# Vertical take-off fixed-wing reconnaissance drone

**Who and why**
- Survey firms that fly their own small fleets over farms, quarries and power lines.
- They have no runway, and their own technician repairs the aircraft.

**Goals**
- Electric: takes off and lands vertically, cruises on its wing.
- 2 hours in the air at 17 to 20 m/s.
- Carries up to 1.5 kg, looking straight down.
- Lands on short grass or gravel with nobody near it, ready to fly again.

**Payload interface**
- Standard camera: 96 × 104 × 72 mm, 600 g. Its Ø62 lens stands 20 mm below the body. Four M3 threads on 76 × 84 mm.
- Bay at least 250 mm long and 90 mm high for other payloads.

**Size and mass**
- Span 2.7 m at most.
- 11 kg at most, ready to fly with the standard camera.
- Travels in an estate car: no piece over 1.35 × 0.6 m in plan. Rigged without tools.

**Strength and environment**
- Lift system and structure bear twice the hover load.
- IPX3 rain, −10 to 50 °C.

**Upkeep**
- A broken wing or tail is exchanged in the field without tools.
- Motors, speed controllers and servos are changed with hand tools.

**Volume, cost and maker**
- 400 a year.
- Factory cost €2,800 without camera and batteries.
- The maker is a small foam-aircraft workshop with four assemblers. Its moulds may have one moving slide at most.

**Design reasoning**

## What hover and two hours ask for

I estimate 10 kg with the standard camera and 10.9 kg with full payload. Four rotors then lift 10.9 × 9.81 / 4 = 26.7 N each. Doubled, that is 53 N. Larger packs may bring the aircraft to 11.9 kg with full payload, or 2 × 11.9 × 9.81 / 4 = 58.4 N a rotor, so I design for 59 N.

Hover power follows from disc area. A 508 mm propeller sweeps 0.203 m², so 26.7 N needs 196 W ideally. At 55% overall efficiency, four need about 1,420 W. Cruise is estimated at 300 W, or 600 Wh in two hours. Two 6S 16 Ah packs in series hold 710 Wh at 44.4 V. In parallel at 22.2 V, hover would draw 64 A instead of 32 A.

The wing has about 0.72 m². At 17 m/s and 10.9 kg its lift coefficient is 0.84. With a maximum near 1.3 it stalls at about 13.7 m/s.

## Four fixed rotors and one nose propeller

Tilting the front rotors would save the fifth drive, about 0.4 kg. But a hover propeller of 7 inch pitch already turns 6,740 rpm at 20 m/s before it pulls at all, and its motor reaches 7,550 rpm unloaded. Tilt pivots would also be one more thing for the technician to repair. So nothing tilts: four 20 × 7 propellers lift and a 19 × 13 pulls.

The rotors stand on two booms, 1,000 mm apart. The front discs pass the nose propeller's disc with about 24 mm to spare. A 20 inch nose propeller would leave about 11 mm, which is little for blade flex; the 19 inch one costs an estimated 1% more cruise power. With 21 inch lift rotors, even the 19 inch one would have only about 12 mm, so 20 inch is the limit for the lift rotors.

I considered carrying the tail on the booms. That would tie both wings together, and neither could be exchanged alone. The tail sits on the fuselage.

## Wings that pull off

A one-piece wing breaks the 1.35 m limit, so each half plugs into a carbon cross tube. At 2 g, about 95 N of lift acts 0.54 m outside the joint: 51 N m. The Ø12 × 1 main spar alone would see 580 MPa. A Ø14 sleeve over it brings that to about 260 MPa, even with no help from the rear spar. In the middle of the fuselage the Ø16 cross tube, bored 14.1, carries the moment alone at about 320 MPa. The sleeve runs to 564 mm from the centreline, past the boom.

Nested boxes in the nylon root fittings take torsion. A cone-nosed pin pushes a sprung slider aside and locks; a finger releases it. The tail uses the same latch, and each tailplane half has a snap hook.

## Arms that fold

With arms out, a wing is far wider than 0.6 m. Each arm therefore folds 90° towards the tip, on an M4 fitted bolt at its outboard side. A sprung catch locks it.

At 59 N the longer front arm loads the fold with 59 × 0.340 = 20 N m. The Ø25 × 1 arm sees 42 MPa where it leaves the fold. The 25 mm square boom sees about 59 MPa at its cable window, its weakest section. The airspeed probes stand 75 mm ahead of the wing in flight and are pushed in before folding.

## Foam, tube and flat sheet

Composite skins would need hand lay-up, and four people at 400 a year have about 17 hours per aircraft. Moulded EPO foam gives skin, ribs and cable ways in one shot, so the carbon can be bought as straight tube.

The cost aim also decides the frame: polycarbonate sheet, cut by laser or steel-rule die, instead of more moulds. The 3 mm firewall is routed. Joint fittings are nylon mouldings because they need thin walls, bosses and latch tracks. Folds, boom saddles and motor mounts are milled 6061, since they carry the rotors.

The one-slide limit shapes the foam. Each fuselage mould spends its slide on the ledge with the rain channel, and the fin's on spar bore and wire way. The horn's eye and the servo cover's pilot holes are drilled in jigs.

## Drives and control surfaces

All five motors are one 5015 size, wound for 170 or 210 rpm/V. At 59 N a lift rotor needs an estimated 990 W at 6,100 rpm, or 1.55 N m. The motor gives 2.2 N m at peak. Two ball bearings carry each shaft. In cruise, 300 W at about 4,000 rpm is 0.7 N m against a rated 1.2.

Behind the cruise motor a sealed sensor reads a magnet on the shaft's end, so that the controller can park the blade level for landing. A new motor needs its magnet glued on and the level position taught again.

One 17 g servo type serves all five surfaces. An aileron of 0.025 m² at 20 m/s needs about 0.12 N m, taking a hinge coefficient of 0.3; elevators and rudder need less. The servo gives 0.3 N m. Ailerons and rudder use pushrods. The elevator servos sit on the hinge line, so a tailplane half slides off its servo arm.

## Power and rain through the joints

Each lift motor has its own pair of leads from the power board, through 40 A root contacts. Folding draws a lead by about a quarter turn round the fold bolt, or 34 mm. Two loose turns in the arm give 40 mm.

Gutters under the deck cover's seams and a channel round the main hatch drain by hoses to the keel. The firewall is closed: cooling air enters round the spinner and leaves at the chin. Each lift controller lies against the aluminium lid of its mount, which cools it.

## Building and repair

Nose drive, deck, platform and harness go into the right fuselage half before the left one closes it. The wings with their booms, and the tail, are built as separate units and latch onto the finished fuselage.

A lift motor comes off after four lid screws and four motor screws, once its three leads are unsoldered. Servos are reached from outside. A damaged arm leaves at its fold bolt once the power plug is unsoldered and the leads are drawn out. For the cruise motor, propeller and nose cover come off first, then the motor plate's four front screws.

## Verdicts

- **Two hours:** missed with the present packs. The 110 Wh left gives under 5 minutes of hover and no further reserve. A missed landing could then end in a fall, so larger packs must be sized against the 11 kg limit.
- **17 to 20 m/s:** to be tested; the wing area allows it.
- **Payload 1.5 kg and camera:** met by layout. The lens ends 2.5 mm inside the belly.
- **Bay:** met, 284 mm long and at least 100 mm high. The gap between the cross tubes is only 139 mm, so a full-length payload goes in with both wings off and the rear tube drawn out sideways.
- **Unattended landing:** to be tested. The aircraft lands on belly cushions, and an upright nose blade would reach about 175 mm below them. Legs that tall would cost mass and drag and stand in the camera's view, so the nose drive parks its blade level and holds it there. Within 5° of level, the blade stays at least 35 mm above flat ground. If the hold fails, the blade strikes first, so a second hold or a folding nose propeller has to be worked out before release. The lens ends only 7.5 mm above flat ground, where gravel can strike it; it needs a guard or thicker cushions, which the model lacks.
- **Span:** met, 2.43 m.
- **Mass:** not shown. The estimate of 10 kg with the present packs is only 1 kg below the limit, and larger ones may use all of it. The parts' masses must be summed before packs are chosen, and the aircraft weighed with them.
- **Packing:** met. A folded wing is 1,214 × 433 mm; the fuselage is 1,112 × 483 mm with its propeller level; the tail is 762 × 459 mm.
- **Rigging and exchange without tools:** met.
- **Twice the hover load:** to be tested. Arm and boom have margin by calculation: even tripled at the edge of its window, the boom's 59 MPa makes 177 MPa, against roughly 500 MPa for woven carbon laminate; the folds and the wing joint need a load test, with 59 N a rotor. At 11.9 kg the wing joint takes 51 × 11.9 / 10.9 = 56 N m, so its test must use that.
- **IPX3, −10 to 50 °C:** to be tested.
- **Hand-tool repairs:** met for servos, missed for motors and speed controllers. The motor leads have no plugs, and a lift controller's XT60 plug does not pass the Ø9 sleeves at the fold, so both need a soldering iron. Each motor and controller needs plugs beside it; their fit in the mounts has to be worked out.
- **One slide:** met.
- **Cost and assembly hours:** not costed. Shared motors and servos, sheet frames and bought tube serve them. A priced parts list has to be set against the €2,800, and a timed build against the 17 hours.

Other weak spots: whether the 24 mm between propeller discs is enough for blade flex is to be tested. The power board must bear 77 A in transition and 200 A for seconds, which is to be tested. The motor feed has no fuse, because a blown one would drop the aircraft, so only unplugging the packs isolates it. A short could start a fire, so each motor's pair of leads needs its own fuse at the power board, above that motor's peak; rating and room have to be worked out. One main fuse would cut servos and autopilot too, so the short leads from the packs stay unfused; their protection against chafing is still to be designed. The retracting probes must be built to order, and their latch and seals are still to be detailed.

The larger packs, the fuses, the plugs, the pack leads' protection, the lens guard or thicker cushions, the second blade hold or folding nose propeller, and the probes' latch and seals are not yet in the model that follows; all of them hold up its release. Next:

1. Sum the parts' masses, then size packs, fuses and plugs.
2. Load-test the folds and the wing joint.
3. Run the nose propeller beside the front rotors at full thrust.
4. Land unattended with the blade held level.

design.py (build123d, millimetres) builds the pieces and their assembly, and ends with product, the parts list, where each made piece names the folder of its shop programs. Part 1 of 4:

FILE: design.py
"""4+1 VTOL fixed-wing reconnaissance drone: EPO foam on carbon tubes, 2,430 span, 10 kg.

Airframe pieces share the aircraft's datum: X aft from the spinner's tip, Y to the right wing, Z up from the cushions.
"""
import math
from bisect import bisect
from functools import cache

from build123d import *


# ---- General
SPAN, LENGTH = 2430, 1450
HOVER = 174.5
WING_SKIN, BODY_SKIN = 4.5, 5
SEAM, BOND, DRAFT, WALL, PLATE = 0.4, 0.1, 1, 1.5, 1.5
M2_CLEAR, M3_CLEAR, M4_CLEAR, PILOT, PRESS, RUNNING, LEAD_IN = 2.2, 3.4, 4.5, 1.7, 0.02, 0.05, 0.5

# ---- Body: station, half width, belly, back, height of the widest line, fullness above and below it
BODY = [(62, 36, 31, 103, 67, 2, 2), (100, 58, 19, 126, 68, 2.2, 2.3), (135, 72, 11, 140, 69, 2.4, 2.7),
        (170, 82, 8, 150, 69, 2.5, 3.1), (230, 91, 6, 164, 70, 2.5, 3.6), (300, 96, 5, 174, 71, 2.6, 4.2),
        (380, 98, 5, 179, 72, 2.7, 4.5), (470, 98, 5, 180, 72, 2.8, 4.5), (600, 97, 5, 176, 72, 3, 4.5),
        (700, 94, 6, 170, 73, 3, 4.2), (790, 85, 8, 163, 75, 2.9, 3.8), (885, 73, 13, 156, 77, 2.7, 3.4),
        (985, 62, 21, 148, 80, 2.6, 3.1), (1112, 49, 31, 139, 84, 2.6, 2.9), (1230, 39, 40, 131, 84, 2.5, 2.7),
        (1330, 32, 47, 123, 83, 2.4, 2.5), (1400, 26, 53, 115, 82, 2.2, 2.2), (1432, 20, 60, 105, 81, 2, 2),
        (1445, 13, 68, 95, 81, 2, 2), (LENGTH, 5, 76, 86, 81, 2, 2)]
NOSE_FRONT, NOSE_JOINT, THRUST_Z = 62, 118, 67
TAIL_JOINT, TAIL_Z, BODY_FRAME_DEPTH, CONE_FRAME_DEPTH = 1112, 84, 9, 8
BODY_END, CONE_FRONT = TAIL_JOINT - BODY_FRAME_DEPTH, TAIL_JOINT + CONE_FRAME_DEPTH
# Wing fairing: Y, and how far it has grown forward, aft, up and down
FAIRING = [(117, 0, 0, 0, 0), (110, 2, 4, 0.1, 1), (103, 8, 12, 0.3, 4), (96, 22, 26, 0.6, 11), (89, 44, 48, 1.1, 18),
           (80, 60, 78, 2, 22), (68, 66, 92, 3.5, 24), (52, 68, 96, 4.5, 24)]
# Cushion: station, middle, half width, underside
CUSHION = [(240, 67, 4, 12), (248, 68, 9, 3), (270, 69, 12, 0), (330, 73, 13, 0), (420, 75, 13, 0), (620, 75, 13, 0),
           (690, 73, 13, 1), (725, 71, 12, 3), (745, 69, 8, 9), (752, 68, 4, 16)]
CUSHION_TOP, CUSHION_EDGE = 46, [(230, 14), (620, 14), (725, 17), (760, 17)]  # foam does not fill a feather edge

# ---- Rooms: station, half width, floor, ceiling
FLOOR, SILL, BAY_HALF, ROOM_RADIUS = 26, 117, 80, 3
MAIN_ROOM = [(132, 44, FLOOR, 121), (160, 63, FLOOR, 123), (230, 76, FLOOR, 126), (300, BAY_HALF, FLOOR, 130),
             (430, BAY_HALF, FLOOR, 137), (640, BAY_HALF, FLOOR, 137), (718, BAY_HALF, FLOOR, 127), (862, 58, 34, 120)]
AFT_ROOM = (873, 960)
CONE_ROOM, CONE_CEILING, CONE_WEB = (1142, 1364), 104, (1295, 1331, 72, 110)
PEGS, PEG_D, PEG_HEIGHT = [(142, 18), (451, 15), (720, 17), (900, 143), (1080, 127)], 9, 6
BODY_CELLS = [(150, 225, 0, 106), (243, 288, 0, 106), (296, 344, 0, 106), (352, 436, 0, 68), (466, 588, 32, 96), (484, 580, 0, 40), (596, 711, 0, 76),
              (729, 856, 0, 58), (729, 856, 72, 118), (*AFT_ROOM, 0, 134), (968, 1094, 0, 72), (1052, 1094, 96, 117), (966, 984, 60, 99), (360, 434, 79, 108), (612, 704, 89, 113)]
FAIRING_CELLS = [(410, 434, 124, 139), (466, 508, 124, 145), (620, 646, 122.5, 128)]
CONE_PEGS, CONE_DRAIN = [(1135, 102), (1426, 82)], (CONE_ROOM[0] + 4, 0)
WIRE_GROOVE, GROOVE_DEPTH = (398, 592, 118, 132), 88
NOSE_GROOVE, NOSE_GROOVE_DEPTH = (222, 300, 73, 86), 82.5
VENTS, VENT_D, SWITCH_AT, SWITCH_D = [(725, 132), (832, 125)], 4, (810, 106), 10
INLET_D, OUTLET_X, OUTLET_HALF, OUTLET_RAMP = 65, 96, 28, [(NOSE_JOINT - 1, 26), (NOSE_JOINT - 1, 5), (NOSE_JOINT + 15, 5)]  # cooling air of the nose
DRAINS, DRAIN_D, DRAIN_HOSE = [(220, 0), (431, 0), (601, 0), (878, 0)], 5, 6  # in the keel

# ---- Hatches
BATTERY_HATCH, DECK = (140, 353), (353, 422)
DECK_X, DECK_HALF, HATCH_WALL = sum(DECK) / 2, 62, 5
HATCH_CORNER, LABELS, LABEL_DEPTH = 24, {"battery": [(268, 54, 42)], "main": [(520, 42, 54), (794, 42, 54)]}, 0.6
HATCH_ARCH, HATCH_END, FINGER_NOTCH = (74, 143), 10, (992, 20, 115, 35)
HATCH_SPIGOT, HATCH_GRIP, GRIP_RIB_D, GRIP_RIB_Y = 3.5, 0.6, 8, 15  # of the receiver hatch
MAIN_HATCH, MAIN_HATCH_RADII = [(DECK[1], 62), (650, 66), (770, 61), (868, 47)], (0, 400, 400, 28)
MAIN_SILL = [(DECK[1], 154), (590, 154), (868, 131)]
LEDGE = 8
GPS_HATCH, GPS_SILL, GPS_ROOF, GPS_X, GPS_ROOM = [(968, 41), (1058, 35)], 123, 138, 1010, (69, 63, 18)
BOLT_Z, BOLT_CASE, BOLT_D, BOLT_THROW, BOLT_TAIL = (173, 175), (28, 16, 9), 3, 4, 36
TONGUE, TONGUE_LAP, TONGUE_PLAY, HATCH_TILT, KEEPER_FOOT = (24, 44), 4, 1.1, 10, 14
GUTTER, GUTTER_WALL, GUTTER_TOPS, SPOUT, SPOUT_Y = (10, 140, 5.5), 1.1, (142, 153.3), (4.6, 2.8, 6), 65  # under both seams of the deck cover
GUTTER_CORNER, GUTTER_FILLET = 2.5, 0.6
RTK_X, RTK_D, RTK_SEAT, RTK_TOP, WHIP_TOP = 932, 27, 146, 202, 367

# ---- Frame
NOSE_FRAME_X, NOSE_PLATE, MOTOR_POST, NOSE_LEADS = 124, 3, 30, (29, 0)
MOTOR_POSTS = [(y, z) for y in (-30, 30) for z in (-16, 16)]
NOSE_COVER_POSTS = [(-43.5, 0), (43.5, 0)]
RIM_OUTER = [(141, 54), (158, 67), (230, 81), (300, 86), (DECK[0] - HATCH_CORNER, 86)]
RIM_INNER = [(149, 51), (160, 62.5), (230, 73), (300, 78), (DECK[0] - HATCH_CORNER, 78)]
TRAY, TRAY_X, TRAY_Z, STRAP_SLOTS, STRAP = (208, 136), 336, 19, (-78, 4, 78), (20, 1.5)
TRAY_LIP = 3  # it stops the packs in front; one of 22 Ah, 206 x 61 x 91, passes over it and under the deck
PACK, PACK_Y, PACK_SWING = (190, 60, 76), 30.25, (264, 32)  # a pack swings out nose first, about this height and by this angle
DECK_POSTS = [(x, y) for x in (-24.5, 24.5) for y in (-35, 35)]
DECK_CELL, DECK_CELL_Y = (34, 26, 15), 24
SPACER, BOARD, BOARD_CORNER, DECK_POST, POST_D, NYLON_POST, BOARD_POST = 5, 1.6, 2, 30, 6, 12, 15
DECK_STUD, COVER_STUD, POST_THREAD = 10, 8, 9
POWER_BOARD, WING_BOARD, SIGNAL_BOARD = (60, 100), (62, 46), (36, 96)
WING_BOARD_HOLES, SIGNAL_BOARD_HOLES, PRESS_NUT_HOLE = [(-26, -13), (26, -13)], [(0, -33), (0, 33)], 4.2
COVER_FRAME_Z = SILL + SPACER + BOARD + DECK_POST
BAFFLE, BAFFLE_AT, BAFFLE_POSTS = (106, 34), (517, 116), [(-25, -11), (25, -11), (0, -11)]
CAMERA, CAMERA_X, LENS_D = (96, 104, 72), 532, 62
CAMERA_SCREWS = [(x, y) for x in (-38, 38) for y in (-42, 42)]
CAMERA_POSTS, LOOM_CLIPS, LOOM = [(-56, 0), (56, 0)], (474, 560), (74, 105)
PLATFORM, PLATFORM_Z = [(724, 82), (860, 62)], 66
PILOT_X, AUTOPILOT, SIGNAL_X = 774, (82, 50, 16), 841
UNIT, REGULATOR_AT, AVIONICS_AT, RADIO_AT, RTK_AT = (42, 26, 11), (745, -48), (803, -48), (745, 48), (803, 48)  # on the platform
CRUISE_ESC, ESC_FINS, BATTERY_PLUG, BATTERY_PLUG_X = (40, 56, 10), 8, (50, 26, 13), 294
# Solder pads (plus, minus) and sockets on the boards
POWER_PADS = {"pack": [(-22, 14), (-22, -20)], "nose": [(-13, 45), (-21, 45)], "servo regulator": [(25, -8), (25, -13)], "avionics regulator": [(25, -20), (25, -25)],
              **{f"{side} {end} feed": [(x, y), (x + 8, y)] for side, y in (("right", 45), ("left", -45)) for end, x in (("front", -5), ("rear", 11))}}
SENSE_SOCKET, LEAD_HOLE = (14, 30), {"pack": 5.2, "nose": 3.75, "feed": 3.75, "regulator": 1.15}
ROTOR_LANES, ROTOR_PLUG_PITCH = {"a": -10, "b": 10}, 7.2  # XT60
RAIL_PLUG_PITCH = 5  # XT30
WING_PADS = {f"{lane} feed": [(x + 4, -0.5), (x - 4, -0.5)] for lane, x in ROTOR_LANES.items()}
WING_SOCKETS = {"root": (0, 18.5), "a": (-27, 4), "b": (27, 4), "servo": (20, 18.5), "airspeed": (-19.5, 16.5)}
SIGNAL_SOCKETS = {"rtk": (-14, 41), "radio": (-14, 30.5), "outputs": (-14, 16), "power": (-14, 0.5), "ports": (-14, -16.5), "avionics": (-13.5, -34),
                  "nose": (-6.5, 24.5), "sense": (-6.5, 16), "receiver": (-6.5, 7), "camera": (-6.5, -2.5), "switch": (-6.5, -12), "gnss": (-6.5, -22.5),
                  "right wing": (13.5, 27.5), "tail": (13.5, 0), "left wing": (13.5, -27.5), "regulator": (0, -43)}
DUST_COVER, DUST_CORNER, DUST_FILLET, DUST_EAR, DUST_SCREWS = (94, 66, 32), 6, 1, (14, 10), [(0, -38), (0, 38)]

# ---- Wing. Section: share of the chord, top and underside above the flat of the underside
WING_FOIL = [(0, 8, 8), (0.02, 17, 2.5), (0.05, 23.5, 0.7), (0.1, 30.5, 0), (0.18, 37, 0), (0.3, 41, 0), (0.42, 40, 0),
             (0.55, 34.5, 0), (0.68, 26, 0), (0.8, 15, -1), (0.9, 4.5, -3), (1, -6, -6)]
TRAILING_EDGE = 3.3  # foam does not fill a knife edge
WING_LE, WING_TE, WING_Z = 395, 702, 119
FAIRING_Y, ROOT_JOINT, WING_ROOT = 117, 135, 147
# Ribs: leading edge (station, span), trailing edge, thickness against the section's, rise
WING = [((WING_LE, WING_ROOT), (WING_TE, WING_ROOT), 1, 0), ((WING_LE, 580), (WING_TE, 580), 1, 0), ((WING_LE, 1086), (679, 1086), 0.93, 0)]
WING_TIP = [WING[-1], ((398, 1112), (678, 1114), 0.9, 0.6), ((410, 1140), (677, 1145), 0.82, 2.5), ((433, 1171), (676, 1175), 0.66, 6.5),
            ((468, 1196), (675, 1198), 0.46, 11), ((520, 1211), (674, SPAN / 2), 0.22, 15)]
MAIN_SPAR, REAR_SPAR = (450, 139), (604, 135.5)
SPAR_D, SLEEVE_D, MAIN_SPAR_LENGTH, REAR_SPAR_LENGTH, SLEEVE_LENGTH = 12, 14, 1000, 600, 560
# The sleeve runs through the root into the main cross tube. The rear one is shorter, so that the main spar enters first, and floats fore and aft
SLEEVE_FROM, MAIN_TUBE_D, MAIN_TUBE_HALF, REAR_TUBE_HALF, TUBE_FLOAT, TUBE_CHAMFER, TUBE_CLIP = 4, 16, 132, 127, 0.6, 0.7, 10
FRAME_RING = MAIN_TUBE_D + 6
WING_RIBS = [(153, 305), (311, 475), (525, 604), (610, 700), (706, 802), (808, 874), (880, 976), (982, 1100)]  # spans of the cells between them
PANEL_CHORD, NOSE_CELL, SPAR_END_WALL = (409, 614), (414, 438), 8
WIRE_WAY, WIRE_ROOF, PANEL, BOOM_WINDOW = (478, 520), 140, 3, (480, 518, -9, 9)
PITOT, PITOT_Y, PITOT_Z, PITOT_D = (386, 478), 790, 127, 4  # pushed in, where the folded arm passes it
PITOT_STROKE, PITOT_CASE_D, PITOT_CASE_END, AIRSPEED, AIRSPEED_X, NIPPLES, NIPPLE = 66, 6, 490, (16, 20, 10), 485, (-2, 2), 5
WING_BOARD_AT, WING_BOARD_TOP, WIRING_COVER = (503, 579), WING_Z + PLATE + BOARD_POST + BOARD, (68, 72)  # its sockets face the cover
WIRING_COVER_AT = (WING_BOARD_AT[0], WING_BOARD_AT[1] + WING_BOARD_HOLES[0][1])
ROOT_BOX, ROOT_PLUGS, PLUG, PLUG_FLOAT = (513, 587, 125, 143), [(532, 134), (568, 134)], (26, 10), 0.5
ROOT_LUGS, RING_TAB = [(434, 157), (586, 154)], (26, 4)
SOLID_EDGE = 9  # of a fitting's trailing edge
BOSS_RIB, BOSS_RIBS = 1.1, [(-4, 154.8), (4, 156.2)]  # they tie the main spar's boss to the fitting's rim
WING_LATCH, TAIL_LATCH = (490, 141), (-30, TAIL_Z)
TAIL_PEGS, TAIL_PLUG, TAIL_TUBE = [(30, TAIL_Z), (0, 121)], (0, 54), (991, CONE_WEB[1])
TAIL_BOX, TAIL_BOX_WALL, TAIL_NEST = (40, 24), 1.8, 7  # round the tail's plug

# ---- Rain channel in the ledge of the main hatch: station and height of its floor, which falls both ways from the main spar
CHANNEL_WIDTH, CHANNEL_OUTLET = 4, (MAIN_SILL[-1][0], 128)
CHANNEL_FLOOR = [(DECK[0], 150.5), (DECK[1], GUTTER_TOPS[1]), (MAIN_SPAR[0], GUTTER_TOPS[1]), (MAIN_SPAR[0] + 20, 152), (MAIN_SILL[1][0], 151), CHANNEL_OUTLET]

# ---- Push latch of wings and tail: depths behind the joint's face
LATCH_PIN_D, LATCH_GROOVE_D, LATCH_HOLE_D, LATCH_SEAT, LATCH_NOSE, LATCH_THREAD = 8, 4, 9.2, 4.2, 11, 4.8
LATCH_TRAVEL = (LATCH_HOLE_D - LATCH_GROOVE_D) / 2
SLIDER, SLIDER_SHEET, SLIDER_FRONT, SLIDER_BACK, BUTTON = (-7.5, 7.5, -7, 10), 1.5, 2.5, 4.3, (6, 24)
LATCH_SCREWS, LATCH_SPRING, LATCH_COVER, SEAT_FLOOR = [(-12, 2), (12, 2)], (5, 0.5, 12), 1, 2
SLIDER_TANG = (3.4, 9)  # it keeps the spring on its seat

# ---- Tail
TAIL_FOIL = [(f, t, -t) for f, t in [(0, 0), (0.02, 4.1), (0.08, 7.5), (0.18, 9.8), (0.3, 10.4), (0.5, 9), (0.75, 5), (1, 0)]]
STUB_FOIL = [(f, t, -t) for f, t in [(0, 0), (0.02, 4.4), (0.08, 8), (0.18, 10.3), (0.3, 11), (0.55, 10.5), (0.84, 8.8), (0.94, 5.4), (1, 0)]]
STAB_Z, STAB_LE, STAB_TE, STUB_Y, STAB_JOINT, STAB_ROOT = 80, 1230, 1448, 40, 50, 62
STAB = [((STAB_LE, STAB_ROOT), (STAB_TE, STAB_ROOT), 1, 0), ((1268, 342), (STAB_TE, 342), 0.8, 0)]
STAB_TIP = [STAB[-1], ((1271, 354), (STAB_TE, 360), 0.75, 0), ((1278, 364), (STAB_TE, 373), 0.58, 0), ((1294, 370), (STAB_TE, 381), 0.22, 0)]
STAB_SPAR_X, STAB_SPAR_D, STAB_SPAR_LENGTH, STAB_TUBE_D, STAB_PEG_X = 1343, 6, 320, 8, 1262
HOOK_X, HOOK_WIDTH, HOOK_Z, HOOK_ARM, BARB, HOOK_PLAY = 1302, 14, 74.5, 1.8, 0.8, 0.3
HOOK_PAD, HOOK_PAD_Y, HOOK_PAD_Z, HOOK_NOTCH = 8, (43, 53), 68.6, 20
HOOK_ROOT, HOOK_TAPER, BARB_GAP = 16, 3, 8.5
FIN = [((1124, 110), (1390, 110), 1.3, 0), ((1183, 358), (1373, 366), 0.9, 0)]
FIN_TIP = [FIN[-1], ((1188, 374), (1372, 384), 0.83, 0), ((1197, 385), (1371, 398), 0.62, 0), ((1216, 393), (1370, 406), 0.36, 0)]
FIN_BLEND, FIN_BLEND_END = [(126, 1124, 5), (136, 1124, 5), (142, 1129, 4), (150, 1133, 2.8), (162, 1139, 1.5)], 1156  # height, nose, half width
FIN_SPAR_X, FIN_SPAR_FOOT, FIN_SPAR_LENGTH, FIN_WIRE_X, FIN_WIRE_D, FIN_WIRE_WAY = 1272, 102, 216, 1228, 10, (100, 178)

# ---- Control surfaces: hinge line, span, hinges, stiffener (station, height, from), throws
HINGE_GAP, END_GAP, HINGE_LEAF = 2, 1.5, (12.5, 9, 3)
AILERON_LINE, AILERON_SPAN, AILERON_HINGES, AILERON_TUBE, AILERON_THROW = (623, 128.5), (680, 1080), range(724, 1037, 104), (661, 118.5, 700), (-22, 28)
ELEVATOR_LINE, ELEVATOR_END, ELEVATOR_HINGES, ELEVATOR_TUBE, ELEVATOR_THROW = (1396, STAB_Z), 318, range(90, 289, 66), (1414, STAB_Z, 60), (-28, 20)
RUDDER_X, RUDDER_SPAN, RUDDER_HINGES, RUDDER_TUBE, RUDDER_THROW = 1325, (129, 357), (157, 243, 329), (1356, 0, 129), (-25, 25)
STIFFENER_D, AILERON_TUBE_LENGTH, ELEVATOR_TUBE_LENGTH, RUDDER_TUBE_LENGTH = 3, 340, 200, 180
HORN_PLATE, HORN_BLADE, HORN_EYE = (20, 36, 1.5), 2.5, (-5, -30)
AILERON_HORN, AILERON_HORN_TILT, RUDDER_HORN, RUDDER_HORN_TILT = (644, 853, 129), 18, (1341, -5, 206), 6
SERVO, SERVO_OFFSET, SERVO_HOLES, SERVO_LUG = (28.5, 13, 28), 7, 17.5, (-7.5, -6)
SERVO_ARM, ARM_FACES, BALL_RISE, ROD_CENTRES, ROD_LENGTH, ROD_GRIP = 22, (2, 4.5), 4, 116, 102, (5, 14)
SERVO_COVER, COVER_SHIFT, SERVO_DEPTH, FIN_COVER_Y = (52, 54, 1.5), 11.5, 8.2, 12
SERVO_BAY, COVER_POSTS = (44, 33.6), [(x, y) for x in (-21.6, 21.6) for y in (-22.6, 22.6)]
BAY_DEPTH, SERVO_SEAT = SERVO_DEPTH + SERVO[1] / 2 + 0.5, SERVO[1] + 0.6
COUPLER_FLARE, SERVO_PLUG, SERVO_PLUG_AT = 1.2, (24, 8, 4), (1383, 8)
SERVO_WAY = (507, 519, 790, 825)  # the aileron servo's JST XA plug passes it
PLUG_SHELF, PLUG_ROOM_DEPTH, LEAD_NOTCH = (-9, 9, -3, 2), BAY_DEPTH + SERVO_PLUG[2], (1.5, 6.5, -24, -10)  # behind the rudder servo

# ---- Booms. Fold and mount: X out along the arm, Y towards the pivot
BOOM_Y, BOOM_Z, BOOM, BOOM_WALL, ARM_D = 500, 116, 25, 1, 25
FRONT_ROTOR, REAR_ROTOR, FRONT_FOLD, REAR_FOLD, BOOM_BARE = 35, 930, 375, 719, 650
SADDLE, SADDLE_FOOT, SADDLE_BOLT_Z, FRONT_SADDLE_TOP, REAR_SADDLE_TOP = (19, 31), -10, 111, 150, 144
BOOM_SPACER_D, WASHER = 7, (9, 4.3, 0.8)  # the bolts clamp through spacers, not on the hollow tube
FOLD_SIZE, FLANGE, FOLD_PLUG, PLUG_BORE, PLUG_FLOOR, WIRE_BORE, FOLD_SCREWS = 30, 8, 36, 19, 3, 14, [(-17, -6.5), (-17, 6.5)]
PIVOT, PIVOT_D, LUG, FORK_FLOOR, HEEL = (-4, 20.5), 4, 16, 12.5, 8
FORK, FOLD_BOLT = LUG + 2 * WASHER[2], 37  # the lock nut squeezes the lug between two nylon washers, so that a folded arm stays
KNUCKLE_BLOCK, KNUCKLE_LENGTH, KNUCKLE_SEAT = 12, 32, 4
RIVET_D, KNUCKLE_RIVETS, MOUNT_RIVETS = 3.2, [(17, 0), (27, 0)], [(-51, 0), (-42, 0)]  # they keep the rotor's axis upright
CATCH_PIVOT, CATCH_PIN_D, CATCH_THICK, CATCH_EARS, TOOTH, CATCH_TAIL = (8, -19.5), 3, 6, 16, -21, 32
CATCH_SLOT, SPRING_SEAT_D = CATCH_THICK + 0.4, 4.3
CATCH_SPRING, CATCH_SPRING_AT, CATCH_SWING = (4, 0.45, 10), (22, -13.5), 16.5
COLLAR_D, CORNER, EAR_WIDTH, EAR_REACH, SLIT, CLAMP_SCREW, CLAMP_INSET = 29, 4.2, 16, 22, 3, 18, 7
SOCKET_D, RAMP = ARM_D + 0.04, (7, 30)
MOUNT = [(-34, 17), (-29, 22), (-6, 27.5), (6, 27.5), (28.5, 22), (33.5, 16)]
MOUNT_TOP, MOUNT_BOTTOM, MOUNT_ROOF, MOUNT_COLLAR, MOUNT_SEAT = 16, -14.5, 2.5, -56, -36
ESC_POCKET, ESC, LID, LID_THREAD = (63, 43), (52, 30, 11), 1, 6
LID_SCREWS, LID_DRAINS = [(x, y) for x in (-5, 5) for y in (-24.5, 24.5)], [(-29, 0), (29, 0)]
PHASE_HOLE, SHAFT_HOLE_D, ESC_CORNER = (20.5, 0), 9, 9
GROMMET_D, GROMMET_BORE, GROMMET_LENGTH, GROMMET_INSET = 14.5, 9, 8, 0.3
PHASES, PHASE_D, PHASE_SEAL_D = [(2.3, 0), (-1.15, 2), (-1.15, -2)], 3, 15.5

# ---- Motors and propellers
MOTOR_D, MOTOR_HEIGHT, MOTOR_SHAFT, MOTOR_BEARING, BEARING_HEIGHTS, WINDING = 55, 29, 6, (13, 5), (1, 18), 8
MOTOR_SCREWS = [(12.5 * math.cos(a), 12.5 * math.sin(a)) for a in (math.radians(45 + 90 * k) for k in range(4))]  # 4 x M3 on the 25 circle
PROP_SCREWS, PROP_HUB_D, PROP_PLATE, LIFT_HUB, CRUISE_HUB = [(-7.5, 0), (7.5, 0)], 26, 3, 8, 14
PROP_D, CRUISE_PROP_D, LIFT_PITCH, CRUISE_PITCH = 508, 483, 178, 330  # the smaller nose propeller keeps clear of the front discs
# Blades: radius, chord, thickness, greatest angle
LIFT_BLADE = [(10, 15, 6, 0), (28, 22, 5.5, 12), (55, 37, 4.5, 19), (85, 46, 4, 19), (130, 43, 3.4, 19), (180, 34, 2.6, 19), (225, 24, 2, 19), (246, 17, 1.6, 19), (PROP_D / 2, 9, 1.2, 19)]
CRUISE_BLADE = [(10, 15, 9, 0), (28, 19, 7, 28), (55, 28, 5.5, 38), (90, 36, 4.5, 38), (130, 35, 3.6, 38), (180, 29, 2.8, 38), (214, 20, 2, 38), (234, 14, 1.6, 38), (CRUISE_PROP_D / 2, 8, 1.2, 38)]
SPINNER, BACKPLATE = [(27, 0), (25, 14), (20.5, 30), (13, 46), (4.5, 57)], 3
SPINNER_BASE, SPINNER_SEAT = SPINNER[-1][1], 51
ADAPTER_D, ADAPTER = 22, 5  # holds the backplate off the bell's vents
SHAFT_SENSOR, SHAFT_MAGNET, SHAFT_END = (9, 26, 4), (6, 2), 0.3  # behind the cruise motor, between its screws' heads: they tell where the blade stands
FRONT_BLADE_ANGLE, REAR_BLADE_ANGLE, CRUISE_BLADE_ANGLE = 34, -26, 4


# ---- Sketches and features
def rect(x0, x1, y0, y1, radius=0):
    with BuildSketch() as sketch:
        with Locations(((x0 + x1) / 2, (y0 + y1) / 2)):
            Rectangle(abs(x1 - x0), abs(y1 - y0))
        if radius:
            fillet(sketch.vertices(), radius)
    return sketch.sketch


def rects(width, height, centres=((0, 0),), radius=0):
    with BuildSketch() as sketch:
        with Locations(*centres):
            RectangleRounded(width, height, radius) if radius else Rectangle(width, height)
    return sketch.sketch


def discs(diameter, centres=((0, 0),)):
    with BuildSketch() as sketch:
        with Locations(*centres):
            Circle(diameter / 2)
    return sketch.sketch


def polygon(corners, radius=0):
    """Corners (x, y), or (x, y, radius) where one differs from the rest."""
    points = [c[:2] for c in corners]
    area = sum(a[0] * b[1] - b[0] * a[1] for a, b in zip(points, points[1:] + points[:1]))
    with BuildSketch() as sketch:
        Polygon(*(points if area > 0 else points[::-1]), align=None)
        for x, y, *own in corners:
            if size := own[0] if own else radius:
                fillet(sketch.vertices().sort_by_distance((x, y, 0))[0], size)
    return sketch.sketch


def plan(half, radius=0, inset=0):
    """A symmetric outline from its right half, with one radius or one for each corner."""
    radii = radius if isinstance(radius, tuple) else [radius] * len(half)
    half = [(x + inset * ((k == 0) - (k == len(half) - 1)), y - inset, radii[k]) for k, (x, y) in enumerate(half)]
    return polygon(half + [(x, -y, r) for x, y, r in half[::-1]])


def across(axis, at):
    """The sketch plane across an axis; sketches read (Y, Z), (X, Z) or (X, Y)."""
    return {"X": Plane.YZ.offset(at), "Y": Plane.XZ.offset(-at), "Z": Plane.XY.offset(at)}[axis]


def pad(sketch, axis, start, end, taper=0, at=Location(), mode=Mode.ADD):
    """Extrudes a sketch along an axis of the frame at."""
    forward = (end > start) != (axis == "Y")
    faces = [at * across(axis, start).location * (face if (face.normal_at().Z > 0) == forward else -face) for face in sketch.faces()]
    extrude(faces, abs(end - start), taper=taper, mode=mode)


def cut(sketch, axis, start, end, taper=0, at=Location()):
    pad(sketch, axis, start, end, taper, at, Mode.SUBTRACT)


def edges_at(piece, height):
    return piece.edges().filter_by(Plane.XY).filter_by_position(Axis.Z, height - 0.01, height + 0.01)


def turned(profile, mode=Mode.ADD):
    """Revolves corners (radius, z) about Z."""
    revolve(Plane.XZ * polygon(profile), Axis.Z, mode=mode)


def groove(centre, width, mouth):
    """A round-bottomed channel for a tube, open towards the second coordinate mouth."""
    with BuildSketch() as sketch:
        add(discs(width, [centre]))
        add(rect(centre[0] - width / 2, centre[0] + width / 2, centre[1], mouth))
    return sketch.sketch


def floating(diameter):
    """A seat of the rear cross tube."""
    with BuildSketch() as sketch:
        with Locations(REAR_SPAR):
            SlotOverall(diameter + 2 * TUBE_FLOAT, diameter)
    return sketch.sketch


def frame(origin, x=(1, 0, 0), z=(0, 0, 1)):
    return Plane(origin, x, z).location


def mirrored(piece):
    with BuildPart() as other:
        add(piece.mirror(Plane.XZ))
    return other.part


def tube(outside, inside, length):
    with BuildPart() as piece:
        pad(discs(outside), "Z", 0, length)
        if inside:
            cut(discs(inside), "Z", 0, length)
    return piece.part


def spar(outside, inside, length):
    """A tube with a lead-in on the end that plugs in."""
    with BuildPart() as piece:
        add(tube(outside, inside, length))
        chamfer(piece.edges().group_by(Axis.Z)[0].sort_by(SortBy.RADIUS)[-1], TUBE_CHAMFER)
    return piece.part


def socket_tube(outside, inside, length):
    with BuildPart() as piece:
        add(tube(outside, inside, length))
        chamfer(piece.edges().filter_by(GeomType.CIRCLE).group_by(SortBy.RADIUS)[0], TUBE_CHAMFER)
    return piece.part


# ---- Lofted skins
def between(rows, station):
    """The sizes at a station, on curves through the rows that never overshoot."""
    k = min(max(bisect([row[0] for row in rows], station) - 1, 0), len(rows) - 2)
    rates = [[(v - u) / (b[0] - a[0]) for u, v in zip(a, b)] for a, b in zip(rows, rows[1:])]
    slopes = [rates[0], *([2 * p * q / (p + q) if p * q > 0 else 0 for p, q in zip(a, b)] for a, b in zip(rates, rates[1:])), rates[-1]]
    step = rows[k + 1][0] - rows[k][0]
    t = (station - rows[k][0]) / step
    return [(1 + 2 * t) * (1 - t) ** 2 * a + t * (1 - t) ** 2 * step * p + t * t * (3 - 2 * t) * b + t * t * (t - 1) * step * q
            for a, b, p, q in zip(rows[k], rows[k + 1], slopes[k], slopes[k + 1])]


def stations(start, end, count, round_ends=0):
    """Stations that close up gently towards no end, the last, or both."""
    ease = (lambda t: t, lambda t: math.sin(t * math.pi / 2), lambda t: (1 - math.cos(t * math.pi)) / 2)[round_ends]
    return [start + (end - start) * ease(k / count) for k in range(count + 1)]


def arch(station, middle, half, base, crown, fullness):
    """Half a superellipse across X."""
    points = []
    for k in range(13):
        c, s = math.cos(k * math.pi / 12), math.sin(k * math.pi / 12)
        reach = (abs(c) ** fullness + abs(s) ** fullness) ** (-1 / fullness)
        points.append(Vector(station, middle + half * reach * c, base + (crown - base) * reach * s))
    rise = Vector(0, 0, (crown - base) * math.pi / 12)
    return Edge.make_spline(points, [rise, -rise], parameters=list(range(13)), scale=False)


def body_section(station, inset=0):
    _, half, belly, back, widest, above, below = between(BODY, station)
    return Wire([arch(station, 0, half - inset, widest, back - inset, above), arch(station, 0, half - inset, widest, belly + inset, below)])


@cache
def body(start, end, inset=0):
    along = stations(start, end, 24, 1) if end == LENGTH else stations(start, end, max(round((end - start) / 40), 4))
    return Solid.make_loft([body_section(station, inset) for station in along])


def foil(table, lead, trail, thickness=1, rise=0, height=0, up=0, down=0):
    """An aerofoil between two points in plan, with a blunt trailing edge."""
    def point(share, z):
        return Vector(lead[0] + (trail[0] - lead[0]) * share, lead[1] + (trail[1] - lead[1]) * share, height + rise + z)

    def swell(share):
        return 2.6 * math.sqrt(share) * (1 - share)

    top = [point(f, z * thickness + TRAILING_EDGE / 2 * f ** 4 + up * swell(f)) for f, z, _ in table[::-1]]
    under = [point(f, z * thickness - TRAILING_EDGE / 2 * f ** 4 - down * swell(f)) for f, _, z in table[1:]]
    steps = [1 - math.sqrt(row[0]) for row in table[::-1]] + [1 + math.sqrt(row[0]) for row in table[1:]]
    return Wire([Edge.make_spline(top + under, parameters=steps), Edge.make_line(under[-1], top[0])])


def rib(table, lead, trail, height, y, inset=0, short=0):
    """An aerofoil across Y, drawn in by inset and ending short of its trailing edge."""
    curve = foil(table, (lead, y), (trail, y), height=height).edges().sort_by(SortBy.LENGTH)[-1]
    reach = 0.5 - short / curve.length
    shares = [0.5 + reach * math.copysign(abs(k / 24) ** 1.7, k) for k in range(-24, 25)]
    points = [curve.position_at(u) + curve.tangent_at(u).cross(Vector(0, 1, 0)) * inset for u in shares]
    return Wire([Edge.make_spline(points, parameters=shares), Edge.make_line(points[-1], points[0])])


def surface(table, ribs, tip, height):
    """A flying surface: straight between its ribs, rounded at its tip."""
    with BuildPart() as skin:
        add(Solid.make_loft([foil(table, *row, height) for row in ribs], ruled=True))
        add(Solid.make_loft([foil(table, *row, height) for row in tip]))
    return skin.part


def room(rows):
    return Solid.make_loft([(across("X", x) * rect(-half, half, floor, top, ROOM_RADIUS)).wire() for x, half, floor, top in rows], ruled=True)


@cache
def hull():
    fairing = Solid.make_loft([foil(WING_FOIL, (WING_LE - fore, y), (WING_TE + aft, y), height=WING_Z, up=up, down=down) for y, fore, aft, up, down in FAIRING])
    with BuildPart() as skin:
        add(body(NOSE_JOINT, BODY_END))
        add([fairing, fairing.mirror(Plane.XZ)])
    return skin.part


@cache
def cone_skin():
    with BuildPart() as skin:
        add(body(CONE_FRONT, LENGTH))
        add(Solid.make_loft([foil(STUB_FOIL, (STAB_LE - 3, y), (STAB_TE - short, y), swell, height=STAB_Z)
                             for y, short, swell in ((8, 9, 1.7), (26, 4, 1.25), (STUB_Y, 0, 1))]))  # the tailplane's stub
    return skin.part


@cache
def wing_skin():
    return surface(WING_FOIL, WING, WING_TIP, WING_Z)


@cache
def stab_skin():
    return surface(TAIL_FOIL, STAB, STAB_TIP, STAB_Z)


@cache
def fin_skin():
    with BuildPart() as skin:
        add(surface(TAIL_FOIL, FIN, FIN_TIP, 0).rotate(Axis.X, 90))
        add(Solid.make_loft([Wire.make_ellipse((FIN_BLEND_END - nose) / 2, half, Plane(((FIN_BLEND_END + nose) / 2, 0, z))) for z, nose, half in FIN_BLEND]))
    return skin.part


@cache
def cushion_skin():
    rows = [between(CUSHION, x) for x in stations(CUSHION[0][0], CUSHION[-1][0], 28, 2)]
    arches = [arch(x, y, half, CUSHION_TOP, under, 4) for x, y, half, under in rows]
    return Solid.make_loft([Wire([edge, Edge.make_line(edge @ 1, edge @ 0)]) for edge in arches])


def propeller(blade, pitch, hub):
    """Two blades that lift towards +Z when they turn anticlockwise."""
    sections = []
    for radius, chord, thick, most in (between(blade, r) for r in stations(blade[0][0], blade[-1][0], 16, 1)):
        angle = min(math.degrees(math.atan(pitch / (2 * math.pi * radius))), most)
        shape = [(-0.55, 0.3), (-0.2, 0.4 * thick), (0.2, 0.5 * thick), (0.45, 0), (0.2, -0.5 * thick), (-0.2, -0.35 * thick), (-0.55, -0.3)]
        points = [Vector(radius, share * chord, z).rotate(Axis.X, angle) + Vector(0, 0, hub / 2) for share, z in shape]
        sections.append(Wire([Edge.make_spline(points, parameters=[0, 0.2, 0.5, 1, 1.5, 1.8, 2]), Edge.make_line(points[-1], points[0])]))
    with BuildPart() as piece:
        pad(discs(PROP_HUB_D), "Z", 0, hub)
        with PolarLocations(0, 2):
            add(Solid.make_loft(sections))
        cut(discs(MOTOR_SHAFT + BOND), "Z", 0, hub)
        cut(discs(3.2, PROP_SCREWS), "Z", 0, hub)
    return piece.part


# ---- Where the units sit. Right side first, then left
SIDES = (1, -1)
LATCHES = [frame((WING_LATCH[0], s * ROOT_JOINT, WING_LATCH[1]), (-s, 0, 0), (0, s, 0)) for s in SIDES] + [frame((TAIL_JOINT, *TAIL_LATCH), (0, 0, 1), (1, 0, 0))]
HORNS = [Pos(AILERON_HORN[0], s * AILERON_HORN[1], AILERON_HORN[2]) * Rot(0, AILERON_HORN_TILT, 0) for s in SIDES] + [Pos(RUDDER_HORN) * Rot(90, RUDDER_HORN_TILT, 0)]
HORN_EYES = [(at * Pos(HORN_EYE[0], 0, HORN_EYE[1])).position for at in HORNS]
# Ailerons and rudder: the servo's shaft, the way into its bay, and how far that way the cover's face lies
BAYS = [(Vector(0, 1, 0), Vector(0, 0, 1), WING_Z), (Vector(0, -1, 0), Vector(0, 0, 1), WING_Z), (Vector(0, 0, 1), Vector(0, -1, 0), -FIN_COVER_Y)]


def linkage(eye, shaft, inward, face):
    """Places of cover, servo, arm and both balls, worked back from the horn's eye along the pushrod."""
    step = face + SERVO_DEPTH - SERVO_ARM - eye.dot(inward)
    tip = eye + inward * step - Vector(math.sqrt(ROD_CENTRES ** 2 - step ** 2), 0, 0)
    top, aside = tip + inward * SERVO_ARM - shaft * (sum(ARM_FACES) / 2), shaft * ((ARM_FACES[1] - ARM_FACES[0]) / 2 + BALL_RISE)
    return {"cover": frame(top + Vector(SERVO_OFFSET, 0, 0) - inward * SERVO_DEPTH - shaft * COVER_SHIFT, shaft.cross(inward), inward),
            "servo": frame(top, (-1, 0, 0), shaft), "arm": frame(top, -inward, shaft),
            "balls": [frame(tip + aside, eye - tip, shaft), frame(eye + aside, tip - eye, shaft)]}


LINKS = [linkage(eye, *bay) for eye, bay in zip(HORN_EYES, BAYS)]
ELEVATOR_SERVOS = [frame((ELEVATOR_LINE[0], s * (STUB_Y + SEAT_FLOOR - SERVO_LUG[0]), STAB_Z), (1, 0, 0), (0, s, 0)) for s in SIDES]
SERVO_SCREWS = [(-SERVO_OFFSET + s * SERVO_HOLES, 0) for s in SIDES]
HINGES = {"aileron": [[Pos(AILERON_LINE[0], s * y, AILERON_LINE[1]) for y in AILERON_HINGES] for s in SIDES],
          "elevator": [[Pos(ELEVATOR_LINE[0], s * y, STAB_Z) * Rot(180, 0, 0) for y in ELEVATOR_HINGES] for s in SIDES],
          "rudder": [[Pos(RUDDER_X, 0, z) * Rot(-90, 0, 0) for z in RUDDER_HINGES]]}
BOLTS = [Pos(DECK[0], 0, BOLT_Z[0]) * Rot(0, 0, 180), Pos(DECK[1], 0, BOLT_Z[1])]
TONGUES = [Pos(RIM_INNER[0][0] - TONGUE_LAP, 0, SILL - 2 * PLATE - TONGUE_PLAY), Pos(MAIN_HATCH[-1][0] - LEDGE + TONGUE_LAP, 0, 119) * Rot(0, 0, 180)]
GUTTERS = [Pos(x, 0, z) for x, z in zip(DECK, GUTTER_TOPS)]


# ---- Fuselage mouldings
def hatch_room(which, gap=0):
    """What a hatch takes out of the body."""
    with BuildPart() as taken:
        if which == "battery":
            pad(polygon([(BATTERY_HATCH[0] + gap, SILL), (BATTERY_HATCH[1] - gap, SILL, HATCH_CORNER), (BATTERY_HATCH[1] - gap, 200), (BATTERY_HATCH[0] + gap, 200)]), "Y", -110, 110)
        if which == "deck":
            pad(rect(DECK[0] + gap, DECK[1] - gap, gap - DECK_HALF, DECK_HALF - gap), "Z", COVER_FRAME_Z, 200)
        if which == "main":
            pad(plan(MAIN_HATCH, MAIN_HATCH_RADII, gap), "Z", 120, 200)
            cut(polygon([(DECK[0], MAIN_SILL[0][1]), *MAIN_SILL[1:], (MAIN_SILL[-1][0], 110), (DECK[0], 110)]), "Y", -110, 110)
        if which == "receiver":
            pad(plan(GPS_HATCH, 16, gap), "Z", GPS_SILL, 200)
    return taken.part


def rain_channel():
    """It lies under the side seams of deck cover and main hatch and under the hatch's rear seam"""
    (front, _), (back, _), lip = CHANNEL_FLOOR[0], CHANNEL_OUTLET, DECK_HALF - CHANNEL_WIDTH
    with BuildPart() as channel:
        with BuildSketch() as band:
            add([plan(MAIN_HATCH, MAIN_HATCH_RADII), rect(*DECK, -DECK_HALF, DECK_HALF)])
            add(plan(MAIN_HATCH, tuple(max(r - CHANNEL_WIDTH, 0) for r in MAIN_HATCH_RADII), CHANNEL_WIDTH), mode=Mode.SUBTRACT)
            add(rect(front, DECK[1] + CHANNEL_WIDTH, -lip, lip), mode=Mode.SUBTRACT)
        extrude(band.sketch, 200)
        pad(polygon([*CHANNEL_FLOOR, (back, 200), (front, 200)]), "Y", -110, 110, mode=Mode.INTERSECT)
    return channel.part


def body_cells():
    with BuildPart() as cells:
        with BuildSketch(across("Y", -1)):
            for cell in BODY_CELLS:
                add(rect(*cell, 3))
        extrude(amount=-FAIRING_Y)
        add(body(NOSE_JOINT, BODY_END, BODY_SKIN), mode=Mode.INTERSECT)
    return cells.part


@cache
def shell_blank():
    with BuildPart() as shell:
        add(hull())
        split(bisect_by=Plane.XZ, keep=Keep.BOTTOM)
        add(room(MAIN_ROOM), mode=Mode.SUBTRACT)
        add(body_cells(), mode=Mode.SUBTRACT)
        for cell in FAIRING_CELLS:
            cut(rect(*cell, 2.5), "Y", -1, ROOT_JOINT)
        for which in ("battery", "deck", "main", "receiver"):
            add(hatch_room(which), mode=Mode.SUBTRACT)
        cut(plan([(DECK[0] - 40, MAIN_HATCH[0][1]), *MAIN_HATCH[1:]], 20, LEDGE), "Z", 100, 200)
        add(rain_channel(), mode=Mode.SUBTRACT)
        cut(discs(DRAIN_HOSE + BOND, [(0, CHANNEL_OUTLET[1])]), "X", CHANNEL_OUTLET[0] - CHANNEL_WIDTH, AFT_ROOM[0] + 5)  # its sump and the seat of its hose
        # Nose bulkhead with its window, and the groove of the nose frame
        cut(rect(-38, 38, 30, 106, 10), "X", NOSE_JOINT - 1, MAIN_ROOM[0][0] + 2)
        cut(rects(2 * NOSE_COVER_POSTS[1][0] + POST_D + 1, 10, [(0, THRUST_Z)], 3), "X", NOSE_JOINT - 1, MAIN_ROOM[0][0] + 6)
        cut(rect(*NOSE_GROOVE), "Y", -1, NOSE_GROOVE_DEPTH)
        cut(polygon(OUTLET_RAMP), "Y", -1, OUTLET_HALF)
        cut(nose_frame_outline(BOND), "X", NOSE_FRAME_X, NOSE_FRAME_X + NOSE_PLATE, at=Pos(0, 0, THRUST_Z))
        cut(plan(RIM_OUTER, inset=-BOND), "Z", SILL - PLATE, SILL + 1)
        cut(plan(PLATFORM, inset=-BOND), "Z", PLATFORM_Z - PLATE, PLATFORM_Z)
        cut(rect(-1, 12, -TONGUE[1] / 2 - 1, TONGUE[1] / 2 + 1), "Z", -3, PLATE + TONGUE_PLAY, at=TONGUES[1])
        cut(rects(TRAY[0] + 2 * BOND, TRAY[1] + 2 * BOND, [(TRAY_X, 0)], 10), "Z", TRAY_Z, FLOOR + 1)
        cut(rect(BODY_CELLS[0][1] - 1, TRAY_X, TRAY_Z + PLATE + TRAY_LIP, FLOOR + 1), "Y", -1, TRAY[1] / 2 + BOND)
        cut(rects(STRAP[0] + 4, 5, [(TRAY_X + x, TRAY_Z) for x in STRAP_SLOTS]), "Y", -1, 64)
        cut(discs(DRAIN_D, DRAINS), "Z", 0, TRAY_Z)
        for at in GUTTERS:
            cut(rect(-GUTTER[0] / 2 - BOND, GUTTER[0] / 2 + BOND, -GUTTER[2], 1) + rect(-3.5, 3.5, -20, 0), "Y", -1, GUTTER[1] / 2 + BOND, at=at)
        cut(rects(9, 5, [(CAMERA_X + x, FLOOR) for x, _ in CAMERA_SCREWS[::2]]), "Y", -1, 48)
        cut(discs(POST_D + BOND, CAMERA_POSTS), "Z", FLOOR - NYLON_POST, FLOOR + 1, at=Pos(CAMERA_X, 0, 0))
        cut(discs(LENS_D + 8, [(CAMERA_X, 0)]), "Z", 0, FLOOR + 1)
        # Wing root: cross tubes, their rings, wire groove and the way to the sockets
        cut(discs(MAIN_TUBE_D + BOND, [MAIN_SPAR]) + floating(SLEEVE_D + BOND), "Y", -1, ROOT_JOINT)
        for centre in (MAIN_SPAR, REAR_SPAR):
            cut(groove(centre, FRAME_RING + 0.5, 100), "Y", -1, BAY_HALF)
        cut(rect(*WIRE_GROOVE, 3), "Y", -1, GROOVE_DEPTH)
        cut(rect(ROOT_BOX[0] + 2, ROOT_BOX[1] - 2, ROOT_BOX[2], ROOT_BOX[3] - 1, 2), "Y", -1, ROOT_JOINT)
        cut(discs(POST_D + BOND, [(BAFFLE_AT[0] + x, BAFFLE_AT[1] + z) for x, z in BAFFLE_POSTS]), "Y", 70, BAY_HALF + NYLON_POST)
        # Aft: barometer vents, switch hole, antenna seat, receiver's room and the tail's tube and wires
        cut(discs(VENT_D, VENTS), "Y", -1, ROOT_JOINT)
        cut(discs(SWITCH_D + BOND, [SWITCH_AT]), "Y", -1, ROOT_JOINT)
        cut(discs(RTK_D + BOND, [(RTK_X, 0)]), "Z", RTK_SEAT, 200)
        cut(discs(12, [(RTK_X, 0)]), "Z", 100, 200)
        cut(rects(*GPS_ROOM[:2], [(GPS_X, 0)], 8), "Z", GPS_SILL - GPS_ROOM[2], 200)
        cut(rect(AFT_ROOM[1] - 5, GPS_X, GPS_SILL - GPS_ROOM[2], 116), "Y", -1, 6)  # the way of the receiver's lead also drains its room
        cut(rect(MAIN_ROOM[-1][0] - 5, AFT_ROOM[0] + 5, 44, 104), "Y", -1, 32)
        cut(discs(SLEEVE_D + BOND, [(0, TAIL_Z)]), "X", TAIL_TUBE[0] - 2, TAIL_JOINT)
        cut(rects(PLUG[0] + 6, PLUG[1] + 6, [TAIL_PLUG], 3), "X", AFT_ROOM[1] - 5, TAIL_JOINT)
        cut(rect(-40, 40, TAIL_Z - 7, TAIL_Z + 7), "X", BODY_END - 4, TAIL_JOINT)
    return shell.part


def finger_notch(more=0):
    x, width, floor, _ = FINGER_NOTCH
    return rect(x - width / 2 - more, x + width / 2 + more, floor - more, 160, 7)


@cache
def make_right_shell():
    with BuildPart() as shell:
        add(shell_blank())
        cut(finger_notch(), "Y", FINGER_NOTCH[3], FAIRING_Y)  # a finger lifts the receiver hatch by its edge
        pad(discs(PEG_D, PEGS), "Y", 0, -PEG_HEIGHT, 5)
    return shell.part


@cache
def make_left_shell():
    with BuildPart() as shell:
        add(mirrored(shell_blank()))
        cut(discs(PEG_D + 2 * BOND, PEGS), "Y", 0, -PEG_HEIGHT - 1, 5)
    return shell.part


@cache
def make_nose_cover():
    with BuildPart() as hollow:
        loft([across("X", x) * Pos(0, THRUST_Z) * rects(wide, high, radius=r) for x, wide, high, r in
              ((NOSE_FRONT, INLET_D, INLET_D, 32), (82, 80, 74, 32), (NOSE_JOINT, 100, 88, 26))], ruled=True)
        cut(rects(24, 20, [(s * 48, THRUST_Z) for s in SIDES], 3), "X", NOSE_FRONT, NOSE_JOINT + 1, DRAFT)  # ribs for its two posts
    with BuildPart() as cover:
        add(body(NOSE_FRONT, NOSE_JOINT))
        add(hollow.part, mode=Mode.SUBTRACT)
        cut(rect(OUTLET_X, NOSE_JOINT + 10, -OUTLET_HALF, OUTLET_HALF, 8), "Z", 0, THRUST_Z)
        cut(discs(POST_D + BOND, NOSE_COVER_POSTS), "X", NOSE_FRAME_X - NYLON_POST, NOSE_JOINT, at=Pos(0, 0, THRUST_Z))
    return cover.part


def bolt_pocket(at):
    cut(rect(-1, BOLT_CASE[0] + 1 + BOLT_THROW, -BOLT_CASE[1] / 2 - BOND, BOLT_CASE[1] / 2 + BOND), "Z", -BOLT_CASE[2] / 2, 20, at=at)
    cut(rect(0, BOLT_TAIL + BOLT_THROW + 1, -2.5, 2.5), "Z", -2.5, 20, at=at)

def hatch_hollow(start, end, bolt):
    """The inside of a hatch; a rib stays under its latch"""
    with BuildPart() as hollow:
        add(body(start, end, HATCH_WALL))
        cut(rect(-5, BOLT_TAIL + BOLT_THROW + HATCH_WALL, -13, 13, 4), "Z", -BOLT_CASE[2] / 2 - HATCH_WALL, 20, at=bolt)
    return hollow.part


def label_recess(x, length, width):
    with BuildPart() as recess:
        pad(rects(length, width, [(x, 0)], 6), "Z", 140, 200)
        add(body(x - length, x + length, LABEL_DEPTH), mode=Mode.SUBTRACT)
    return recess.part


@cache
def make_battery_hatch():
    with BuildPart() as hatch:
        add(hull())
        add(hatch_room("battery", SEAM), mode=Mode.INTERSECT)
        add([hatch_hollow(BATTERY_HATCH[0] + 32, BATTERY_HATCH[1] - HATCH_END, BOLTS[0]), *[label_recess(*label) for label in LABELS["battery"]]], mode=Mode.SUBTRACT)
        cut(rect(-HATCH_ARCH[0], HATCH_ARCH[0], SILL - 5, HATCH_ARCH[1], 2), "X", BATTERY_HATCH[1] - HATCH_END - 2, BATTERY_HATCH[1])  # over leads and gutter
        pad(rect(7, TONGUE[0], -TONGUE[1] / 2, TONGUE[1] / 2, 3), "Z", PLATE, 2 * PLATE + TONGUE_PLAY, at=TONGUES[0])
        bolt_pocket(BOLTS[0])
    return hatch.part


@cache
def make_main_hatch():
    hollow = hatch_hollow(MAIN_HATCH[0][0] + HATCH_END, MAIN_HATCH[-1][0] - 32, BOLTS[1]) & Pos(0, 0, -2) * hatch_room("main", LEDGE)
    with BuildPart() as hatch:
        add(hull())
        add(hatch_room("main", SEAM), mode=Mode.INTERSECT)
        add([hollow, *[label_recess(*label) for label in LABELS["main"]]], mode=Mode.SUBTRACT)
        pad(rect(7, TONGUE[0], -TONGUE[1] / 2, TONGUE[1] / 2, 3), "Z", PLATE, 17, at=TONGUES[1])
        bolt_pocket(BOLTS[1])
    return hatch.part


@cache
def make_deck_cover():
    with BuildPart() as cover:
        add(hull())
        add(hatch_room("deck", SEAM), mode=Mode.INTERSECT)
        middle = Pos(DECK_X, 0, COVER_FRAME_Z)
        cut(rects(80, 104 + 2 * BOND), "Z", 0, PLATE, at=middle)
        cut(discs(6.5, DECK_POSTS), "Z", 0, 40, at=middle)
        cut(discs(14), "Z", 0, 40, at=middle)
        cut(rects(*DECK_CELL[:2], [(0, s * DECK_CELL_Y) for s in SIDES], 4), "Z", 0, DECK_CELL[2], 3, middle)
        for at in BOLTS:  # blind seats of the keepers, and room for the bolts' noses
            cut(rect(-SEAM - PLATE, 1, -14, 14), "Z", -KEEPER_FOOT, 20, at=at)
            cut(rect(-BOLT_THROW - 1, 0, -2.5, 2.5), "Z", -2, 20, at=at)
    return cover.part


def gutter_outline(inset=0):
    return rects(GUTTER[0] - 2 * inset, GUTTER[1] - 2 * inset, radius=GUTTER_CORNER - inset)


def make_gutter():
    """It catches the rain that passes a seam of the deck cover; a hose on each spout leads to the keel"""
    (width, length, depth), (outside, bore, reach), spouts = GUTTER, SPOUT, [(0, s * SPOUT_Y) for s in SIDES]
    with BuildPart() as gutter:
        pad(gutter_outline(), "Z", 0, -depth, DRAFT)
        fillet(edges_at(gutter, -depth), GUTTER_FILLET + GUTTER_WALL)
        cut(gutter_outline(GUTTER_WALL), "Z", 0, GUTTER_WALL - depth, DRAFT)
        fillet(edges_at(gutter, GUTTER_WALL - depth), GUTTER_FILLET)
        pad(discs(outside, spouts), "Z", -depth, -depth - reach, DRAFT)
        fillet([edge for edge in edges_at(gutter, -depth) if edge.is_closed], GUTTER_FILLET)
        cut(discs(bore, spouts), "Z", GUTTER_WALL - depth, -depth - reach, DRAFT)
    return gutter.part


@cache
def make_receiver_hatch():
    with BuildPart() as hatch:
        add(hull())
        add(hatch_room("receiver", SEAM), mode=Mode.INTERSECT)
        pad(rects(GPS_ROOM[0] - 2 * BOND, GPS_ROOM[1] - 2 * BOND, [(GPS_X, 0)], 8), "Z", GPS_SILL, GPS_SILL - HATCH_SPIGOT, 3)
        with Locations((GPS_X, 0, GPS_SILL - HATCH_SPIGOT)):  # four crush ribs make the spigot a push fit in the foam
            with GridLocations(GPS_ROOM[0] + 2 * HATCH_GRIP - GRIP_RIB_D, 2 * GRIP_RIB_Y, 2, 2):
                add(dowel(GRIP_RIB_D, 2 * HATCH_SPIGOT))
        cut(rects(GPS_ROOM[0] - 2 * HATCH_WALL, GPS_ROOM[1] - 2 * HATCH_END, [(GPS_X, 0)], 5), "Z", GPS_SILL - HATCH_SPIGOT, GPS_ROOF, 10)
    return hatch.part


def above_cushion():
    return polygon([*CUSHION_EDGE, (CUSHION_EDGE[-1][0], 100), (CUSHION_EDGE[0][0], 100)])


@cache
def make_right_cushion():
    with BuildPart() as cushion:
        add(cushion_skin())
        add(body(NOSE_JOINT, BODY_END), mode=Mode.SUBTRACT)
        cut(above_cushion(), "Y", 0, FAIRING_Y)
    return cushion.part


def make_left_cushion():
    return mirrored(make_right_cushion())


def nose_frame_outline(more=0):
    return rect(-50 - more, 50 + more, -44 - more, 54 + more, 30)


def make_nose_frame():
    """A closed firewall: ram air and rain stay ahead of it."""
    with BuildPart() as plate:
        pad(nose_frame_outline(), "Z", 0, NOSE_PLATE)
        cut(discs(M3_CLEAR, MOTOR_POSTS + NOSE_COVER_POSTS), "Z", 0, NOSE_PLATE)
        cut(discs(WIRE_BORE, [NOSE_LEADS]), "Z", 0, NOSE_PLATE)
    return plate.part


def make_motor_plate():
    with BuildPart() as plate:
        pad(rects(70, 42, radius=5), "Z", 0, NOSE_PLATE)
        cut(discs(M3_CLEAR, MOTOR_POSTS + MOTOR_SCREWS), "Z", 0, NOSE_PLATE)
        cut(discs(SHAFT_HOLE_D) + discs(WIRE_BORE, [(s * PHASE_HOLE[0], 0) for s in SIDES]), "Z", 0, NOSE_PLATE)
        cut(rects(16, 12, [(0, s * 21) for s in SIDES], 4), "Z", 0, NOSE_PLATE)  # the motor's air leaves here
    return plate.part


def make_rim_frame():
    half = [(*RIM_OUTER[0], 8), *[(*p, 20) for p in RIM_OUTER[1:-1]], RIM_OUTER[-1], RIM_INNER[-1], *[(*p, 12) for p in RIM_INNER[-2:0:-1]], (*RIM_INNER[0], 6)]
    with BuildPart() as plate:
        pad(polygon(half + [(x, -y, *radius) for x, y, *radius in half[::-1]]), "Z", 0, PLATE)
    return plate.part


def make_battery_tray():
    strap_y = PACK_Y + PACK[1] / 2 + STRAP[1] / 2
    with BuildPart() as plate:
        pad(rects(*TRAY, radius=10), "Z", 0, PLATE)
        cut(rects(STRAP[0] + 4, 5, [(x, s * strap_y) for x in STRAP_SLOTS for s in SIDES], 2), "Z", 0, PLATE)
        cut(rects(78, 8, [(x, y) for x in (-48, 48) for y in (-46, -30, 30, 46)], 3.5), "Z", 0, PLATE)
        cut(rects(44, 24, [(x, 0) for x in (-62, 0, 62)], 8), "Z", 0, PLATE)
    return plate.part


def make_front_frame():
    x = MAIN_SPAR[0]
    with BuildPart() as plate:
        pad(rect(DECK[0] + 1, x, 72, SILL - PLATE), "Z", 0, PLATE)
        pad(groove(MAIN_SPAR, FRAME_RING, FLOOR + 4), "Z", 0, PLATE)
        cut(discs(MAIN_TUBE_D + 2 * BOND, [MAIN_SPAR]), "Z", 0, PLATE)
        cut(rects(21, 31, [(DECK[0] + 17 + 28 * k, 93.5) for k in range(3)], 4), "Z", 0, PLATE)
        cut(rects(11, 22, [(x, 48 + 31 * k) for k in range(3)], 3), "Z", 0, PLATE)
    return plate.part


def make_rear_frame():
    x = REAR_SPAR[0]
    with BuildPart() as plate:
        pad(rect(x - FRAME_RING / 2, x + 112, 80, 122), "Z", 0, PLATE)
        pad(groove(REAR_SPAR, FRAME_RING, 100), "Z", 0, PLATE)
        cut(floating(SLEEVE_D + 2 * BOND), "Z", 0, PLATE)
        cut(rects(19, 24, [(x + 9 + 28 * k, 101) for k in range(4)], 4), "Z", 0, PLATE)
    return plate.part


def make_baffle():
    with BuildPart() as plate:
        pad(rects(*BAFFLE, radius=2), "Z", 0, PLATE)
        cut(rects(16, 17, [(-37.5 + 25 * k, 4) for k in range(4)], 3), "Z", 0, PLATE)
        cut(discs(M3_CLEAR, BAFFLE_POSTS), "Z", 0, PLATE)
    return plate.part


def make_cross_deck():
    with BuildPart() as plate:
        pad(rects(POWER_BOARD[0] + 1, 2 * BAY_HALF, radius=2), "Z", 0, PLATE)
        cut(discs(PRESS_NUT_HOLE, DECK_POSTS), "Z", 0, PLATE)
        cut(rects(47, 19, [(0, s * 65) for s in SIDES], 4), "Z", 0, PLATE)
    return plate.part


def make_cover_frame():
    with BuildPart() as plate:
        pad(rects(62, 104, radius=8), "Z", 0, PLATE)
        cut(rects(36, 28, [(0, s * 31) for s in SIDES], 4), "Z", 0, PLATE)
        cut(rects(12, 22, [(s * 18, 0) for s in SIDES], 3), "Z", 0, PLATE)
        cut(discs(M3_CLEAR, DECK_POSTS), "Z", 0, PLATE)
        cut(discs(6.5), "Z", 0, PLATE)  # SMA bulkhead, 1/4-36
    return plate.part


def make_keeper():
    with BuildPart() as plate:
        pad(rect(-13.9, 13.9, -KEEPER_FOOT, 4.2, 1), "Z", 0, PLATE)
        cut(discs(BOLT_D + 0.4), "Z", 0, PLATE)
    return plate.part


def make_hatch_tongue():
    with BuildPart() as plate:
        pad(rect(0, TONGUE[0], -TONGUE[1] / 2, TONGUE[1] / 2, 5), "Z", 0, PLATE)
    return plate.part


def make_camera_plate():
    with BuildPart() as plate:
        pad(rects(CAMERA[0] + 28, CAMERA[1] + 2, radius=8), "Z", 0, PLATE)
        cut(discs(LENS_D + 2), "Z", 0, PLATE)
        cut(discs(M3_CLEAR, CAMERA_SCREWS + CAMERA_POSTS), "Z", 0, PLATE)
    return plate.part


def make_platform():
    with BuildPart() as plate:
        pad(plan(PLATFORM, 3), "Z", 0, PLATE)
        cut(discs(PRESS_NUT_HOLE, [(PILOT_X + x, y) for x, y in DUST_SCREWS]), "Z", 0, PLATE)
        cut(discs(M3_CLEAR, [(SIGNAL_X + x, y) for x, y in SIGNAL_BOARD_HOLES]), "Z", 0, PLATE)
        cut(rects(56, 26, [(PILOT_X, 0)], 5) + rects(22, 48, [(SIGNAL_X - 2, 0)], 5), "Z", 0, PLATE)
    return plate.part
